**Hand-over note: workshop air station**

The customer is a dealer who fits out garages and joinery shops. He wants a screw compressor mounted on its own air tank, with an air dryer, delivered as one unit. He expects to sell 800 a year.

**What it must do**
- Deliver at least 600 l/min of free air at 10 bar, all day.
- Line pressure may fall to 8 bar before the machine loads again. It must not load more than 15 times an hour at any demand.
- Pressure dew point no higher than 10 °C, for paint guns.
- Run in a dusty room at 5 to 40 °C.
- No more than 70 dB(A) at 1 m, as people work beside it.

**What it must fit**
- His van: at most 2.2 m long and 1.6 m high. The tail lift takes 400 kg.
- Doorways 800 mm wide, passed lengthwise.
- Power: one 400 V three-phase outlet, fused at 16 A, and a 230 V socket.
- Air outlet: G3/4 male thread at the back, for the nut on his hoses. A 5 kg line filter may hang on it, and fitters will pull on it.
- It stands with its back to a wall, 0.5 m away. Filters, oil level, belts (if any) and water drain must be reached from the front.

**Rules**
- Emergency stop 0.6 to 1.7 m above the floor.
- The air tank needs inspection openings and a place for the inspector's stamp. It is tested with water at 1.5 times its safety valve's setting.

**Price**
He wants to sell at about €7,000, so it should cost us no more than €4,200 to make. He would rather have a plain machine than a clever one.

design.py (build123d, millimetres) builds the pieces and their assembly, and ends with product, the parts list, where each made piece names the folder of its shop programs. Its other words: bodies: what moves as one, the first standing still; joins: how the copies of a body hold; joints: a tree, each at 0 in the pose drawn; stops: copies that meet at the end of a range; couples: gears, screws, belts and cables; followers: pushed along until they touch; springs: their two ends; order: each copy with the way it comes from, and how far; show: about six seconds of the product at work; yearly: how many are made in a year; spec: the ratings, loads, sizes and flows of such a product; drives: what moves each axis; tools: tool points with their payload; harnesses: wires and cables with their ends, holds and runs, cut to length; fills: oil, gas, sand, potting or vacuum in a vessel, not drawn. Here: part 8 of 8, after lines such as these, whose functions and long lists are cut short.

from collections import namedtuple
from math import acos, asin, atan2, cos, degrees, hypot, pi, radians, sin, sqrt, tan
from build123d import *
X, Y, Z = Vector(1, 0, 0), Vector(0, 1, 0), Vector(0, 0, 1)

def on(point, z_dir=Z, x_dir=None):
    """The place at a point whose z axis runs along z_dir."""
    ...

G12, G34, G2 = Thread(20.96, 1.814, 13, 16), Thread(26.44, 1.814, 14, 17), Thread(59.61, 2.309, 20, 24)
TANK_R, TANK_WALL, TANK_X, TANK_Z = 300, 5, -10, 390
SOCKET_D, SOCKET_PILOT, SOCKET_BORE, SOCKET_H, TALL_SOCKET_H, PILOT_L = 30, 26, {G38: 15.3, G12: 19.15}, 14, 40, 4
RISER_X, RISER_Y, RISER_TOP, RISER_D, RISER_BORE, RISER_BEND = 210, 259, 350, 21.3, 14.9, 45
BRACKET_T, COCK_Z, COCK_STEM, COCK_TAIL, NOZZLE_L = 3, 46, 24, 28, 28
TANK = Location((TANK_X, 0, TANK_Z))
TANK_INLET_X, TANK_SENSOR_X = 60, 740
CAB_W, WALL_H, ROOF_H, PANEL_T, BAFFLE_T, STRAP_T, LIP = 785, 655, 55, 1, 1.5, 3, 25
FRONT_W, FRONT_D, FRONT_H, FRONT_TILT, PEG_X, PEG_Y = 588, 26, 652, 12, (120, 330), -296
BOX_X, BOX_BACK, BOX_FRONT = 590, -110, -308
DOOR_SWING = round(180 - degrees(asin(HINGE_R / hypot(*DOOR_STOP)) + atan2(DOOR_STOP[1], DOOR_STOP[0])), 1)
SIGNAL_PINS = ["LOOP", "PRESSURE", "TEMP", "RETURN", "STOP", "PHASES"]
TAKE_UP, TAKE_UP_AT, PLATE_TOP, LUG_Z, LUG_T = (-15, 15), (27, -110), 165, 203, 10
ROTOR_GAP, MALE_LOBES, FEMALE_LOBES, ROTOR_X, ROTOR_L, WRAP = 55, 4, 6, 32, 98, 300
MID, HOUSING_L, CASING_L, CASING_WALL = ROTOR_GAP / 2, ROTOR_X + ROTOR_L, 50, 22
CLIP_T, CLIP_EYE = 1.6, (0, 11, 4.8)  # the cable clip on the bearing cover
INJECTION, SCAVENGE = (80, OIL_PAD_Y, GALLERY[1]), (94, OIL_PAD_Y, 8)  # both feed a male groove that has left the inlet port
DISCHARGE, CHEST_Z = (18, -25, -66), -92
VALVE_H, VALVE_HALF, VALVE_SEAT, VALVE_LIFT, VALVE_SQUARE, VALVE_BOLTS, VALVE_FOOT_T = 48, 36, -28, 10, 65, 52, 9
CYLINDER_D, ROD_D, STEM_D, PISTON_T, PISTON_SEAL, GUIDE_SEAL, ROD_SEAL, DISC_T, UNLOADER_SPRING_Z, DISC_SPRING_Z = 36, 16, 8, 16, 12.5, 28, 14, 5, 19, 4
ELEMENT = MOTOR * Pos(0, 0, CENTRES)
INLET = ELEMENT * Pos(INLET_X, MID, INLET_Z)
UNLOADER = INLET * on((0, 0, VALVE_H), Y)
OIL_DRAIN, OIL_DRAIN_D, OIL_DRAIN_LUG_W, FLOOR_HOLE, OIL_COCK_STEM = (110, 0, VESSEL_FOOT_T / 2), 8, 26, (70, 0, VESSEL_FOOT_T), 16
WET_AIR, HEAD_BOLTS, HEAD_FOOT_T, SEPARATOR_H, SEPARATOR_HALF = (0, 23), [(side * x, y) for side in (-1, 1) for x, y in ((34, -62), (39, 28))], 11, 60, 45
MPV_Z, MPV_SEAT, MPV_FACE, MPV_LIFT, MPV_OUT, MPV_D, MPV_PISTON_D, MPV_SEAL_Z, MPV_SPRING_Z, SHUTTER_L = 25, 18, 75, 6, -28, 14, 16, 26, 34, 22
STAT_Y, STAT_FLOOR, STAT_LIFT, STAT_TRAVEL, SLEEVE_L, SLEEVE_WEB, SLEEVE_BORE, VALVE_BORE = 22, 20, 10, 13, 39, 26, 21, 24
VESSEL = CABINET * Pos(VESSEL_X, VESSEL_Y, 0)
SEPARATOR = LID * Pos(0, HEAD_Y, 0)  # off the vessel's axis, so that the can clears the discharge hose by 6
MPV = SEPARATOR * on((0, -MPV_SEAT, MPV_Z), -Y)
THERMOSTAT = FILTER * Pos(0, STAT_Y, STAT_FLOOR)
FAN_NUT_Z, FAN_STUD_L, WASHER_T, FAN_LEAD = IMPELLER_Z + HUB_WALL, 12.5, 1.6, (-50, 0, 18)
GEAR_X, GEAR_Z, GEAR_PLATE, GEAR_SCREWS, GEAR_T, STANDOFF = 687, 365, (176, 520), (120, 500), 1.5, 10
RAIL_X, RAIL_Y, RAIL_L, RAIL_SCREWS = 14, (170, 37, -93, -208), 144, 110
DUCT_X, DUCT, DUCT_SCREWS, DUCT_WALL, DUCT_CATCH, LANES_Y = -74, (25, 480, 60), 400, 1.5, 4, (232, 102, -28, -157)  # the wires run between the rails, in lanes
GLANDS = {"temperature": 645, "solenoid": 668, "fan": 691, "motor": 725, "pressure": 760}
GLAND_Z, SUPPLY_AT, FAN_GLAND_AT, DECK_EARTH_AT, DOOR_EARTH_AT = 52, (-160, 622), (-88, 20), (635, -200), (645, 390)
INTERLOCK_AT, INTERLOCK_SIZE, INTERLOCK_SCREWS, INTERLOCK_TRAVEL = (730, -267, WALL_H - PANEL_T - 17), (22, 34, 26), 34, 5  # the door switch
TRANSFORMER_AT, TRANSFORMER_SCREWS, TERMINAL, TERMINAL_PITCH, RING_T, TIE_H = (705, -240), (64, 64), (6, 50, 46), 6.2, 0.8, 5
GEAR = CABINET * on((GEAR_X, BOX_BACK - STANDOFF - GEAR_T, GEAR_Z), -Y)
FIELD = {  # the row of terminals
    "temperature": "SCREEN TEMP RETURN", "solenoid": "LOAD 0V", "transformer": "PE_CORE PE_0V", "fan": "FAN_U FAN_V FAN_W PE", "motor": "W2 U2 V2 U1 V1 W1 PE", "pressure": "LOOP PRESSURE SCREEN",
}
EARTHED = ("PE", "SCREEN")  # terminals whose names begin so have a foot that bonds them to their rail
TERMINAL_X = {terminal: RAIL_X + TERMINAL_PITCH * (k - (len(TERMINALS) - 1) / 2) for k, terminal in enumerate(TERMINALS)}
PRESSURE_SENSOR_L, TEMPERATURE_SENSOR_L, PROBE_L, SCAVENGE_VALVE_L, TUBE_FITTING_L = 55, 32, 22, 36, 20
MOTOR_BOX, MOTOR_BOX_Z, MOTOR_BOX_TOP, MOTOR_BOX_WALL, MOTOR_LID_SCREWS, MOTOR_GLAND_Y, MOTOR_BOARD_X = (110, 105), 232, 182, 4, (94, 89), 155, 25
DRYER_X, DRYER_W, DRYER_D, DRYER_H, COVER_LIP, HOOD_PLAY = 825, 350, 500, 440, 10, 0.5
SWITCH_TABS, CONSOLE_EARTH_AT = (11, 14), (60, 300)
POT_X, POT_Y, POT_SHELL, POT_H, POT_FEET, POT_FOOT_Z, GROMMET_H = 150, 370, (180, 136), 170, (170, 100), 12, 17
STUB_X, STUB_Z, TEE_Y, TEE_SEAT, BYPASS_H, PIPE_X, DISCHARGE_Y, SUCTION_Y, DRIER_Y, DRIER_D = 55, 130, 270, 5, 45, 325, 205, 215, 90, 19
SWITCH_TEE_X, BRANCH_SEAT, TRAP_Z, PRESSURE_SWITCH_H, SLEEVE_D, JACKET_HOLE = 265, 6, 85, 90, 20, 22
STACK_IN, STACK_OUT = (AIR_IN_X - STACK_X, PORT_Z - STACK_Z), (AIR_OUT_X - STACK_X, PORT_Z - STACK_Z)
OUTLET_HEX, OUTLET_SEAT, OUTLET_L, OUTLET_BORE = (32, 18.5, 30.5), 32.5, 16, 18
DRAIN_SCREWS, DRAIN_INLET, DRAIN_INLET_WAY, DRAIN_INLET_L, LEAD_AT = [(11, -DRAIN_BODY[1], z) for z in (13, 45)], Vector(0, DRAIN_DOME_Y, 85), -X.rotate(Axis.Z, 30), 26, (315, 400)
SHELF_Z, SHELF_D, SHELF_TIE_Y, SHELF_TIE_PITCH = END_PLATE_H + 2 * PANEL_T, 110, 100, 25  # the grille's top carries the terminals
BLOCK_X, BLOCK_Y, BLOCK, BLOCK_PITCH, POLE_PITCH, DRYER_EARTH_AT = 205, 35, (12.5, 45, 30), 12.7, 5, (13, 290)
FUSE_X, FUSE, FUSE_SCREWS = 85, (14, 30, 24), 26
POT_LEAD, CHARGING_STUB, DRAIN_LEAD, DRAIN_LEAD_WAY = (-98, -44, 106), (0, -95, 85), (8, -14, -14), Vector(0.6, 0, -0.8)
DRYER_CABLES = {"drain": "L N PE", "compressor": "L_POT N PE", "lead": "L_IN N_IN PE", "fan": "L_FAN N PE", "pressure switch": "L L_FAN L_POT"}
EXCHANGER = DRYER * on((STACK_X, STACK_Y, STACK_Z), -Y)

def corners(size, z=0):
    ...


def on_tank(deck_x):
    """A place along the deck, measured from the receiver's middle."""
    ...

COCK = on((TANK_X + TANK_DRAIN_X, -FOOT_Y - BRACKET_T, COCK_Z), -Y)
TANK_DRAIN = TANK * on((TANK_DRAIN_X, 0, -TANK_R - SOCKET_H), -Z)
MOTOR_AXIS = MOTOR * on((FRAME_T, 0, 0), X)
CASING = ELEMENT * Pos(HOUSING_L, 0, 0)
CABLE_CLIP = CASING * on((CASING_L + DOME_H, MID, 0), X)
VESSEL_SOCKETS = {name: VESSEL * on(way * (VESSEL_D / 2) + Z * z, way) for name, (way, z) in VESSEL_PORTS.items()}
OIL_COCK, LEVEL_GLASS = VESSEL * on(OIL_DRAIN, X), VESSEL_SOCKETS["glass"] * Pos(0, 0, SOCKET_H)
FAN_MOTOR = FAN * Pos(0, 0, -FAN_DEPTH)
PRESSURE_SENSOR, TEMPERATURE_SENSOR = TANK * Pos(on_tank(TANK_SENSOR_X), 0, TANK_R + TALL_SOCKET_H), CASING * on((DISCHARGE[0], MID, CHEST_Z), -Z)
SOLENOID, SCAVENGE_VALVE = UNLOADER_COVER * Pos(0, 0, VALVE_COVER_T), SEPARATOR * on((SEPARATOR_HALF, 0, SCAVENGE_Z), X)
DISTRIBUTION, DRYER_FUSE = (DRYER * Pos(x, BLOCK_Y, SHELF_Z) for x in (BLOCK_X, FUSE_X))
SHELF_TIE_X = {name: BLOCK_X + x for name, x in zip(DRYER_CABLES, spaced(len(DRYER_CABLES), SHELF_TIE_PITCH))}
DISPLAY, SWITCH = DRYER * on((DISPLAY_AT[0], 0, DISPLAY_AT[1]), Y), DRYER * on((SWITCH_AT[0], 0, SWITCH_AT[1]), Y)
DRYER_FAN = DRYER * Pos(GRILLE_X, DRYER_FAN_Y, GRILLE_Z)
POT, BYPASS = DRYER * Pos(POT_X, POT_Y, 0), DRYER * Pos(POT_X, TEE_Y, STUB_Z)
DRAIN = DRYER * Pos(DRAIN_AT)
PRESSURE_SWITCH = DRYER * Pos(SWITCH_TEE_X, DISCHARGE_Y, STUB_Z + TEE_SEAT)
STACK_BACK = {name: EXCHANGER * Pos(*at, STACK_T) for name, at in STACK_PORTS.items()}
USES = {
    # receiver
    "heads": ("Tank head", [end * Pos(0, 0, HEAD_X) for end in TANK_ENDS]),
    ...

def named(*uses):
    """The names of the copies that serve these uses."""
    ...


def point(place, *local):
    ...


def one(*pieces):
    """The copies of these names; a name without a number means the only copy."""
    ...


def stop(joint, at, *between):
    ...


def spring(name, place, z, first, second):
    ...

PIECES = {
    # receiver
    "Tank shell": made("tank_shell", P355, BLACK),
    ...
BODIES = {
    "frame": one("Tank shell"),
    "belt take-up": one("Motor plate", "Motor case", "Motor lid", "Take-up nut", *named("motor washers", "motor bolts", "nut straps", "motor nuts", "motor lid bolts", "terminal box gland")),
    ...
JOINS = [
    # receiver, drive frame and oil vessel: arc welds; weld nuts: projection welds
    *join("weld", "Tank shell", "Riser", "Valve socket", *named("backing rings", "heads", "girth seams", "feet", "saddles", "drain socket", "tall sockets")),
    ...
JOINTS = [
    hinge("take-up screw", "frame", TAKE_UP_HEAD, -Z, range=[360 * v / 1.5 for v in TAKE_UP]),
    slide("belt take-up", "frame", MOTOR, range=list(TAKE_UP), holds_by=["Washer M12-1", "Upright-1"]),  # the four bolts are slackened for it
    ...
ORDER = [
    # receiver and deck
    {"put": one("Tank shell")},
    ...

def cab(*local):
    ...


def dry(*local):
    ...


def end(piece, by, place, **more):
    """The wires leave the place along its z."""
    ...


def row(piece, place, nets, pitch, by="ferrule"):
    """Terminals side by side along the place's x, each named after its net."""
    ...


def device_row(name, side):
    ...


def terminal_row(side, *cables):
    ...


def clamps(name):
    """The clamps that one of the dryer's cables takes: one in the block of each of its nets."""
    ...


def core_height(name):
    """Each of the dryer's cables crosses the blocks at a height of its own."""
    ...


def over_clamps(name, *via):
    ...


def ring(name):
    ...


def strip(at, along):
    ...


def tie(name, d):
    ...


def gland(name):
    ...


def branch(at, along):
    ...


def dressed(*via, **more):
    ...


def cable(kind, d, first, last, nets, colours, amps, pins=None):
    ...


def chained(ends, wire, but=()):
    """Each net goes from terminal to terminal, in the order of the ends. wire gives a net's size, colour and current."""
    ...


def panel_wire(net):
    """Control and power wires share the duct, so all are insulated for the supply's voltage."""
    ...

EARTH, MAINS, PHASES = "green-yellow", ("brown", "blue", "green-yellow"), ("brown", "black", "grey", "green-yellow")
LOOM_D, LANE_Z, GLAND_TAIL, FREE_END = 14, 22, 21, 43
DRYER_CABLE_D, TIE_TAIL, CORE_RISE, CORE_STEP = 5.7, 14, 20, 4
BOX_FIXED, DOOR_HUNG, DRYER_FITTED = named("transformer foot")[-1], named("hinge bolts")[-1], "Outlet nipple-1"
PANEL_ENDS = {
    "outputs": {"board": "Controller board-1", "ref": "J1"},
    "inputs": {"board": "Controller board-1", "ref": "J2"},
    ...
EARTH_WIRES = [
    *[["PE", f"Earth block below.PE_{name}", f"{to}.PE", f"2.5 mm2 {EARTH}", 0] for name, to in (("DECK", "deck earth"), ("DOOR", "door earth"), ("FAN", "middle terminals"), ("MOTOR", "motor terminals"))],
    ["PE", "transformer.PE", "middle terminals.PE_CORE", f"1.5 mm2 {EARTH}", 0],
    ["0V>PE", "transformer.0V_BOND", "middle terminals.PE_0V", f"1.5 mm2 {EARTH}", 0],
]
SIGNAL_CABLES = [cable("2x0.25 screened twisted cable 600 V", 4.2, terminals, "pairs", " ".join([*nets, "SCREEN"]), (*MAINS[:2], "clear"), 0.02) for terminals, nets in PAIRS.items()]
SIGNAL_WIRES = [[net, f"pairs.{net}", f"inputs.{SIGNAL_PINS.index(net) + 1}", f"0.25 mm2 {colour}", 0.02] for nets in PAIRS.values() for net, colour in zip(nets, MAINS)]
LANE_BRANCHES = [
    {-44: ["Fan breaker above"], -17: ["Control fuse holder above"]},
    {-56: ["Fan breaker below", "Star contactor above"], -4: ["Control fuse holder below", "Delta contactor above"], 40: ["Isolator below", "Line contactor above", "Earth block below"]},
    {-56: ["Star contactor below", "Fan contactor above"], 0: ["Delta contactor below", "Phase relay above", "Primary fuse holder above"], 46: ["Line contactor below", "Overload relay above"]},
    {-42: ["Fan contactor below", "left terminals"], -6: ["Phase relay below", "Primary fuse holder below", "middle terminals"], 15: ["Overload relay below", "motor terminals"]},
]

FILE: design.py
PANEL_HOLDS = {
    **{f"duct {k}": branch(point(GEAR, DUCT_X, y, LANE_Z), Z) for k, y in enumerate(LANES_Y) if k},
    **{f"lane {k} {n}": branch(point(GEAR, RAIL_X + x, y, LANE_Z), X) for k, (y, lane) in enumerate(zip(LANES_Y, LANE_BRANCHES)) for n, x in enumerate(lane) if k or not n},
    "foot": branch(cab(GEAR_X + DUCT_X, -160, 95), Z),
    "loom wall": tie("loom wall", LOOM_D),
    "loom door": tie("loom door", LOOM_D),
    "stop wire": tie("stop wire", 6.6),
    "controller": branch(cab(635, -290, 495), Z),
}
PANEL_RUNS = [
    dressed("duct 1", 0, point(GEAR, DUCT_X, LANES_Y[0], LANE_Z), "lane 0 0", **{"in": "Duct-1"}),
    dressed("lane 0 0", 0, "Fan breaker above"),
    dressed("lane 0 0", 0, "Control fuse holder above"),
    dressed("lane 0 0", 0, cab(685, -148, 612), cab(690, -205, INTERLOCK_AT[2]), cab(INTERLOCK_AT[0], -212, INTERLOCK_AT[2]), "door switch"),
    dressed("duct 1", 0, "duct 2", 0, "duct 3", 0, "foot", **{"in": "Duct-1"}),
    *[dressed(f"duct {k}", *[word for n in range(len(lane)) for word in (0, f"lane {k} {n}")], cover="ties") for k, lane in enumerate(LANE_BRANCHES) if k],
    *[dressed(f"lane {k} {n}", 0, name) for k, lane in enumerate(LANE_BRANCHES) if k for n, names in enumerate(lane.values()) for name in names],
    dressed("lane 3 2", 0, point(GEAR, TERMINAL_X["pressure", "PRESSURE"], LANES_Y[3], LANE_Z), "right terminals"),
    ["foot", 110, "transformer"],
    ["foot", 115, "deck earth"],
    {"via": ["foot", 149, cab(606, -200, 75), "loom wall", 345, cab(640, -260, 300), "loom door", 48, "controller"], "cover": "spiral"},
    ["controller", 110, cab(655, -250, 505), "outputs"],
    ["controller", 46, "pairs"],
    ["pairs", 115, cab(655, -258, 585), "inputs"],
    ["controller", 75, "stop wire", 105, cab(672, -288, 372), "stop"],
    ["controller", 105, cab(648, -295, 460), "door earth"],
]
CONSOLE_ENDS = {
    **clamps("console"),
    "fuse": row("Dryer fuse", DRYER_FUSE * on((0, FUSE[1] / 2, FUSE[2] / 2), Y), "L_FUSED L_IN", POLE_PITCH, "spring"),
    "switch": end("Dryer switch", "spade 6.3", SWITCH * Pos(0, 0, 33), pins={net: point(SWITCH, x, y, 33) for net, (x, y, _) in zip(("L_FUSED", "L", "N_IN", "N"), corners(SWITCH_TABS))}),
    "indicator": row("Dryer display", DISPLAY * Pos(20, 0, 60), "L N", POLE_PITCH),
    "earth": ring("console"),
}


def field_cable(name, kind, d, unit, holds, via, colours, amps, pins=None):
    """From its unit through the gland in the electrical box, where it is stripped, to the terminals."""
    nets = FIELD[name].split()
    return {
        "name": f"{name.capitalize()} cable", "after": BOX_FIXED,
        "ends": {"unit": unit, "strip": strip(cab(GLANDS[name], BOX_BACK - 14, GLAND_Z), -Y), "terminals": terminal_row(-1, name)},
        "holds": {**holds, "gland": gland(name)},
        "runs": [["unit", *via, "gland", GLAND_TAIL, "strip"], dressed("strip", 0, cab(GLANDS[name], -146, GLAND_Z), "terminals")],
        "cables": [cable(kind, d, "unit", "strip", FIELD[name], colours, amps, pins)],
        "wires": [[net, f"strip.{net}", f"terminals.{net}", f"{kind.split()[0].partition('x')[2]} mm2 {colour}", amps * (net not in EARTHED)] for net, colour in zip(nets, colours)],
    }


def dryer_cable(name, kind, unit, holds, via, amps, colours=MAINS):
    """From its unit to a tie on the shelf, where it is stripped; each core goes on to the block of its net."""
    x, low, high = SHELF_TIE_X[name], SHELF_Z + TIE_H + DRYER_CABLE_D / 2, SHELF_Z + BLOCK[2] + core_height(name)
    return {
        "name": f"Dryer {name} cable", "after": DRYER_FITTED,
        "ends": {"unit": unit, "strip": strip(dry(x, SHELF_TIE_Y - TIE_TAIL, low), -Y), **clamps(name)},
        "holds": {**holds, "shelf": tie(f"shelf {name}", DRYER_CABLE_D)},
        "runs": [["unit", *via, "shelf", TIE_TAIL, "strip"], *over_clamps(name, "strip", 0, dry(x, 68, low), dry(x, 64, high))],
        "cables": [cable(kind, DRYER_CABLE_D, "unit", "strip", DRYER_CABLES[name], colours, amps)],
        "wires": [[net, f"strip.{net}", f"{net}.{net}", f"0.75 mm2 {colour}", amps * (net not in EARTHED)] for net, colour in zip(DRYER_CABLES[name].split(), colours)],
    }


def air_line(name, first, last, holds, via):
    return {"name": name, "after": BOX_FIXED, "ends": {"a": first, "b": last}, "holds": holds, "runs": [["a", *via, "b"]], "cables": [{"kind": "PTFE hose 6x4", "d": 6, "from": "a", "to": "b"}]}


TUBE_MOUTHS = [place * Pos(0, 0, TUBE_FITTING_L) for place in USES["tube fittings"][1]]
HARNESSES = [
    {"name": "Panel", "after": DOOR_HUNG, "ends": PANEL_ENDS, "holds": PANEL_HOLDS, "runs": PANEL_RUNS, "wires": chained(PANEL_ENDS, panel_wire, (*EARTHED, *SIGNAL_PINS[:4])) + EARTH_WIRES + SIGNAL_WIRES, "cables": SIGNAL_CABLES},
    {
        "name": "Supply cable", "after": named("box side")[-1],
        "ends": {"mains": {"by": "open", "at": cab(CAB_W + 50, *SUPPLY_AT), "out": [-1, 0, 0]}, "strip": strip(cab(CAB_W - 14, *SUPPLY_AT), -X), "isolator": device_row("Isolator", 1), "earth": device_row("Earth block", 1)},
        "holds": {"gland": gland("supply")},
        "runs": [["mains", FREE_END, "gland", GLAND_TAIL, "strip"], dressed("strip", 0, "isolator"), dressed("strip", 0, "earth")],
        "cables": [cable("4x2.5 rubber cable", 13, "mains", "strip", "S1 S2 S3 PE", PHASES, 11)],
        "wires": [[net, f"strip.{net}", f"{'earth' if net == 'PE' else 'isolator'}.{net}", f"2.5 mm2 {colour}", 11 * (net != "PE")] for net, colour in zip(("S1", "S2", "S3", "PE"), PHASES)],
    },
    field_cable("motor", "7x2.5 cable", 12.3, row("Motor case", MOTOR_AXIS * on((MOTOR_BOARD_X, MOTOR_GLAND_Y, MOTOR_BOX_Z), -X, Z), FIELD["motor"], 10), {"box": gland("terminal box")},
                [82, "box", 490, cab(560, -40, 335), cab(660, -58, 240), cab(722, -38, 110)], [*["black"] * 6, EARTH], 6.1),
    field_cable("fan", "4x0.75 cable", 6.4, end("Fan motor", "lead", FAN_MOTOR * on(FAN_LEAD, -X)),
                {"bracket": tie("fan bracket", 6.4), "baffle": gland("baffle"), **{f"tie {k}": tie(f"fan {k}", 6.4) for k in range(1, 6)}},
                [63, "bracket", 280, cab(74, -100, 190), cab(80, -92, 50), "tie 1", 77, "baffle", 96, "tie 2", 113, "tie 3", 113, "tie 4", 119, "tie 5", 145, cab(680, -45, 25)], PHASES, 0.35),
    field_cable("solenoid", "2x0.75 silicone cable", 5.6, end("Solenoid valve", "lead", SOLENOID * on((38, -27.5, 18), X)),
                {"cover": {"by": "Cable clip-1", "at": point(CABLE_CLIP, *CLIP_EYE), "along": list(-Y)}, **{f"tie {k}": tie(f"solenoid {k}", 5.6) for k in range(1, 5)}},
                [270, cab(480, 222, 620), cab(515, 200, 535), "cover", 355, cab(540, 30, 520), cab(650, -90, 540), "tie 1", 113, "tie 2", 113, "tie 3", 113, "tie 4", 148, cab(668, -60, 85)], MAINS, 0.35),
    field_cable("temperature", "2x0.5 screened cable", 5.6, end("Temperature sensor", "M12 5", TEMPERATURE_SENSOR * Pos(0, 0, TEMPERATURE_SENSOR_L), exit=[0, -1, 0]),
                {f"tie {k}": tie(f"temperature {k}", 5.6) for k in (1, 2, 3)}, [400, cab(465, 20, 375), cab(560, -65, 410), cab(635, -95, 395), "tie 1", 92, "tie 2", 92, "tie 3", 149, cab(645, -58, 90)], ("clear", *MAINS), 0.001, "513"),
    field_cable("pressure", "2x0.5 screened cable", 5.6, end("Pressure sensor", "M12 5", PRESSURE_SENSOR * Pos(0, 0, PRESSURE_SENSOR_L)), {},
                [285, cab(746, -30, 145), cab(755, -55, 90)], (*MAINS[:2], "clear"), 0.02, "135"),
    air_line("Pilot line", end("Tube fitting-1", "fitting", TUBE_MOUTHS[0]), end("Solenoid valve", "fitting", SOLENOID * on((29, 0, 18), X)), {f"tie {k}": tie(f"pilot {k}", 6) for k in (1, 2)},
             [140, cab(570, -175, 340), "tie 1", 98, "tie 2", 570, cab(570, -100, 590), cab(530, 170, 610)]),
    air_line("Scavenge line", end("Scavenge valve", "fitting", SCAVENGE_VALVE * Pos(0, 0, SCAVENGE_VALVE_L)), end("Tube fitting-2", "fitting", TUBE_MOUTHS[1]), {},
             [465, cab(558, -175, 385), cab(535, -110, 500), cab(420, -55, 535)]),
    {
        "name": "Dryer console", "after": DRYER_FITTED, "ends": CONSOLE_ENDS, "holds": {"fork": branch(dry(125, 95, 326), X), "blocks": branch(dry(160, 60, 326), (X - Y).normalized())},
        "runs": [["fork", 55, "blocks"], *over_clamps("console", "blocks", 0), ["fuse", 95, "fork"], ["switch", 60, "fork"], ["indicator", 70, "fork"], ["earth", 140, dry(66, 30, 330), "fork"]],
        "wires": chained(CONSOLE_ENDS, lambda net: (f"0.75 mm2 {MAINS['LNP'.index(net[0])]}", 1.4 * (net != "PE"))),
    },
    {
        "name": "Dryer earth", "after": DRYER_FITTED, "ends": {**clamps("earth"), "stud": ring("dryer")},
        "runs": over_clamps("earth", "stud", 0, dry(340, 55, 292), dry(300, 40, 322)), "wires": [["PE", "PE.PE", "stud.PE", f"1.5 mm2 {EARTH}", 0]],
    },
    {
        "name": "Dew point probe cable", "after": DRYER_FITTED,
        "ends": {"probe": end("Dew point probe", "lead", STACK_BACK["probe"] * Pos(0, 0, PROBE_L)), "indicator": row("Dryer display", DISPLAY * Pos(-20, 0, 60), "NTC1 NTC2", POLE_PITCH)},
        "runs": [["probe", 340, "indicator"]], "cables": [cable("2x0.25 cable", 3.8, "probe", "indicator", "NTC1 NTC2", MAINS, 0.001)],
    },
    dryer_cable("lead", "3x0.75 cable", {"by": "open", "at": dry(LEAD_AT[0], DRYER_D + 50, LEAD_AT[1]), "out": [0, -1, 0]}, {"gland": gland("lead")}, [FREE_END, "gland", 470], 1.4),
    dryer_cable("compressor", "3x0.75 cable", end("Refrigerant compressor", "lead", POT * on(POT_LEAD, -Y)), {"tie": {"tie": "Suction sleeve-1", "at": dry(POT_X - STUB_X - 13, SUCTION_Y, 154), "along": list(Z)}},
                [148, dry(68, 245, 107), "tie", 250, dry(90, 190, 235), dry(165, 165, 272)], 1.2),
    dryer_cable("pressure switch", "3x0.75 cable", end("Pressure switch", "lead", PRESSURE_SWITCH * Pos(0, 0, PRESSURE_SWITCH_H)), {}, [140, dry(260, 170, 272)], 1.4, PHASES),
    dryer_cable("fan", "3x0.75 cable", end("Dryer fan motor", "lead", DRYER_FAN * on((41, 0, 0), X)), {"tie": {"tie": "Dryer fan motor-1", "at": point(DRYER_FAN, 69, -22, 55), "along": list(Z)}},
                [80, "tie", 135, dry(230, 145, 235)], 0.2),
    dryer_cable("drain", "3x0.75 white cable", end("Condensate drain", "lead", DRAIN * on(DRAIN_LEAD, DRAIN_LEAD_WAY, Y)), {f"tie {k}": tie(f"drain {k}", DRYER_CABLE_D) for k in range(1, 9)},
                [148, dry(303, 476, 30), "tie 1", 145, "tie 2", 138, dry(30, 438, 8), "tie 3", 96, "tie 4", 98, "tie 5", 140, dry(36, 98, 18), "tie 6", 123, "tie 7", 74, "tie 8", 175, dry(112, 110, 238), dry(130, 152, 250)], 0.02),
]

product = {
    "name": "Tank-mounted rotary screw compressor with dryer",
    "yearly": 800,
    "pieces": PIECES,
    "bodies": BODIES,
    "joins": JOINS,
    "joints": JOINTS,
    "stops": [
        *[stop("belt take-up", end, "Bolt M12x40-1", "Upright") for end in TAKE_UP],
        stop("inlet disc", 0, "Inlet disc seal", "Inlet body"), stop("inlet disc", VALVE_LIFT, "Inlet disc", "Unloader piston"),
        stop("unloader", 0, "Unloader piston", "Unloader cover"), stop("unloader", VALVE_LIFT, "Unloader piston", "Inlet disc"),
        stop("pressure valve", 0, "Shutter", "Separator head"), stop("pressure valve", MPV_LIFT, "Pressure valve piston", "Pressure valve cap"),
        stop("shutter", 0, "Shutter", "Pressure valve piston"), stop("shutter", MPV_LIFT, "Shutter", "Separator head"),
        stop("thermostat", 0, "Wax element", "Wax element pin"), stop("thermostat", STAT_TRAVEL, "Thermostat sleeve", "Filter head"),
        stop("door", DOOR_SWING, "Hinge block-1", "Electrical box"),
        stop("door switch", INTERLOCK_TRAVEL, "Door switch plunger", "Door switch"),
        stop("emergency stop", 4, "Stop button", "Stop housing"),
    ],
    "couples": [
        *[{"follows": "male rotor", "drive": "motor", "between": one("Rotor pulley", "Motor pulley"), "belt": belt} for belt in named("belts")],
        {"follows": "female rotor", "drive": "male rotor", "ratio": -MALE_LOBES / FEMALE_LOBES, "between": one("Female rotor", "Male rotor")},
        {"follows": "belt take-up", "drive": "take-up screw", "ratio": 1.5 / 360, "between": one("Take-up nut", "Take-up screw")},
    ],
    "followers": [{"joint": "door switch", "between": one("Door switch plunger", "Door"), "toward": 1}],
    "springs": [
        spring("Unloader spring", UNLOADER, UNLOADER_SPRING_Z, "frame", "unloader"),
        spring("Disc spring", UNLOADER, DISC_SPRING_Z, "inlet disc", "unloader"),
        spring("Pressure valve spring", MPV, MPV_SPRING_Z, "pressure valve", "frame"),
        spring("Shutter spring", MPV, SHUTTER_L, "shutter", "pressure valve"),
        spring("Thermostat spring", THERMOSTAT, 0, "frame", "thermostat"),
    ],
    "drives": [
        {"joint": "motor", "by": one("Motor case", "Motor shaft"), "rated": 18, "peak": 50, "speed": 2920 * 6, "brake": False},
        {"joint": "cooling fan", "by": one("Fan motor", "Fan shaft"), "rated": 0.5, "peak": 1, "speed": 2500 * 6, "brake": False},
        {"joint": "dryer fan", "by": one("Dryer fan motor", "Dryer fan"), "rated": 0.07, "peak": 0.1, "speed": 1300 * 6, "brake": False},
    ],
    "tools": [{"on": "Outlet nipple-1", "at": point(EXCHANGER, *STACK_OUT, -OUTLET_SEAT - OUTLET_L), "payload_kg": 5}],  # the line filter that may hang on the outlet
    "fills": [{"in": "Vessel shell-1", "of": "mineral oil", "litres": 2.1}],  # to the level glass; cooler, filter and hoses hold one more
    "harnesses": HARNESSES,
    "order": ORDER,
    "show": [
        {"move": {"left latch": 90, "right latch": 90, "dryer switch": 18}, "seconds": 0.3},
        {"move": {"front panel.turn": FRONT_TILT}, "seconds": 0.3},
        {"move": {"front panel.slide": FRONT_H}, "seconds": 0.7},
        {"move": {"motor": 360, "cooling fan": 310, "dryer fan": 160, "inlet disc": VALVE_LIFT, "pressure valve": MPV_LIFT}, "seconds": 0.8, "steady": True},
        {"move": {"motor": 1800, "cooling fan": 1540, "dryer fan": 800, "thermostat": STAT_LIFT}, "seconds": 3, "steady": True},
        {"move": {"motor": 2160, "cooling fan": 1850, "dryer fan": 960, "unloader": VALVE_LIFT, "inlet disc": 0, "pressure valve": 0}, "seconds": 0.8, "steady": True},
        {"move": {"emergency stop": 4, "door lock": 90}, "seconds": 0.3},
        {"move": {"door": 90}, "seconds": 0.8},
    ],

    "spec": {
        "size": [1910, None, 1435],
        "grams": 306000,
        "volts": 400,
        "watts": 5500,
        "loads": [{"in": "Tank shell-1", "bar": 11}, {"in": "Vessel shell-1", "bar": 14}, {"joint": "motor", "newton_metres": 18}],
        "flows": [
            {"of": "air", "bar": 0, "in": point(UNLOADER, 0, 0, -VALVE_HALF - 18), "out": point(INLET, 0, 0, -12), "open": {"inlet disc": VALVE_LIFT}, "shut": {"inlet disc": 0}, "bore": 5},
            {"of": "air", "bar": 10, "in": point(CASING, DISCHARGE[0], MID, DISCHARGE[2]), "out": point(TANK, on_tank(TANK_INLET_X), 0, TANK_R), "open": {"pressure valve": MPV_LIFT}, "shut": {"pressure valve": 0}},
            {"of": "air", "bar": 10, "in": point(SEPARATOR, G12.port - SEPARATOR_HALF, MPV_OUT, MPV_Z), "out": point(SEPARATOR, 0, 0, MPV_Z),  # backward, against the check valve
             "open": {"pressure valve": MPV_LIFT, "shutter": 0}, "shut": {"pressure valve": MPV_LIFT, "shutter": MPV_LIFT}},
            {"of": "air", "bar": 10, "in": point(TANK, RISER_X, RISER_Y, RISER_TOP - 30), "out": point(EXCHANGER, *STACK_OUT, 4 - OUTLET_SEAT - OUTLET_L), "open": {"ball valve": 0}, "shut": {"ball valve": 90}},
            {"of": "mineral oil", "bar": 10, "in": point(VESSEL_SOCKETS["oil"]), "out": point(ELEMENT * on(INJECTION, Y), 0, 0, 14), "open": {"thermostat": STAT_LIFT}},
            {"of": "mineral oil", "bar": 10, "in": point(VESSEL, *FLOOR_HOLE), "out": point(OIL_COCK, 2 - NOZZLE_L, 0, OIL_COCK_STEM), "open": {"oil cock": 90}, "shut": {"oil cock": 0}, "bore": 4},
            {"of": "water", "bar": 10, "in": point(TANK_DRAIN, 0, 0, -SOCKET_H - 2), "out": point(COCK, 0, 0, 42), "open": {"drain cock": 90}, "shut": {"drain cock": 0}, "bore": 5},
        ],
        "mates": [["Outlet nipple-1", "G3/4 male", point(EXCHANGER, *STACK_OUT, -OUTLET_SEAT), [0, 1, 0]]],
    },
}
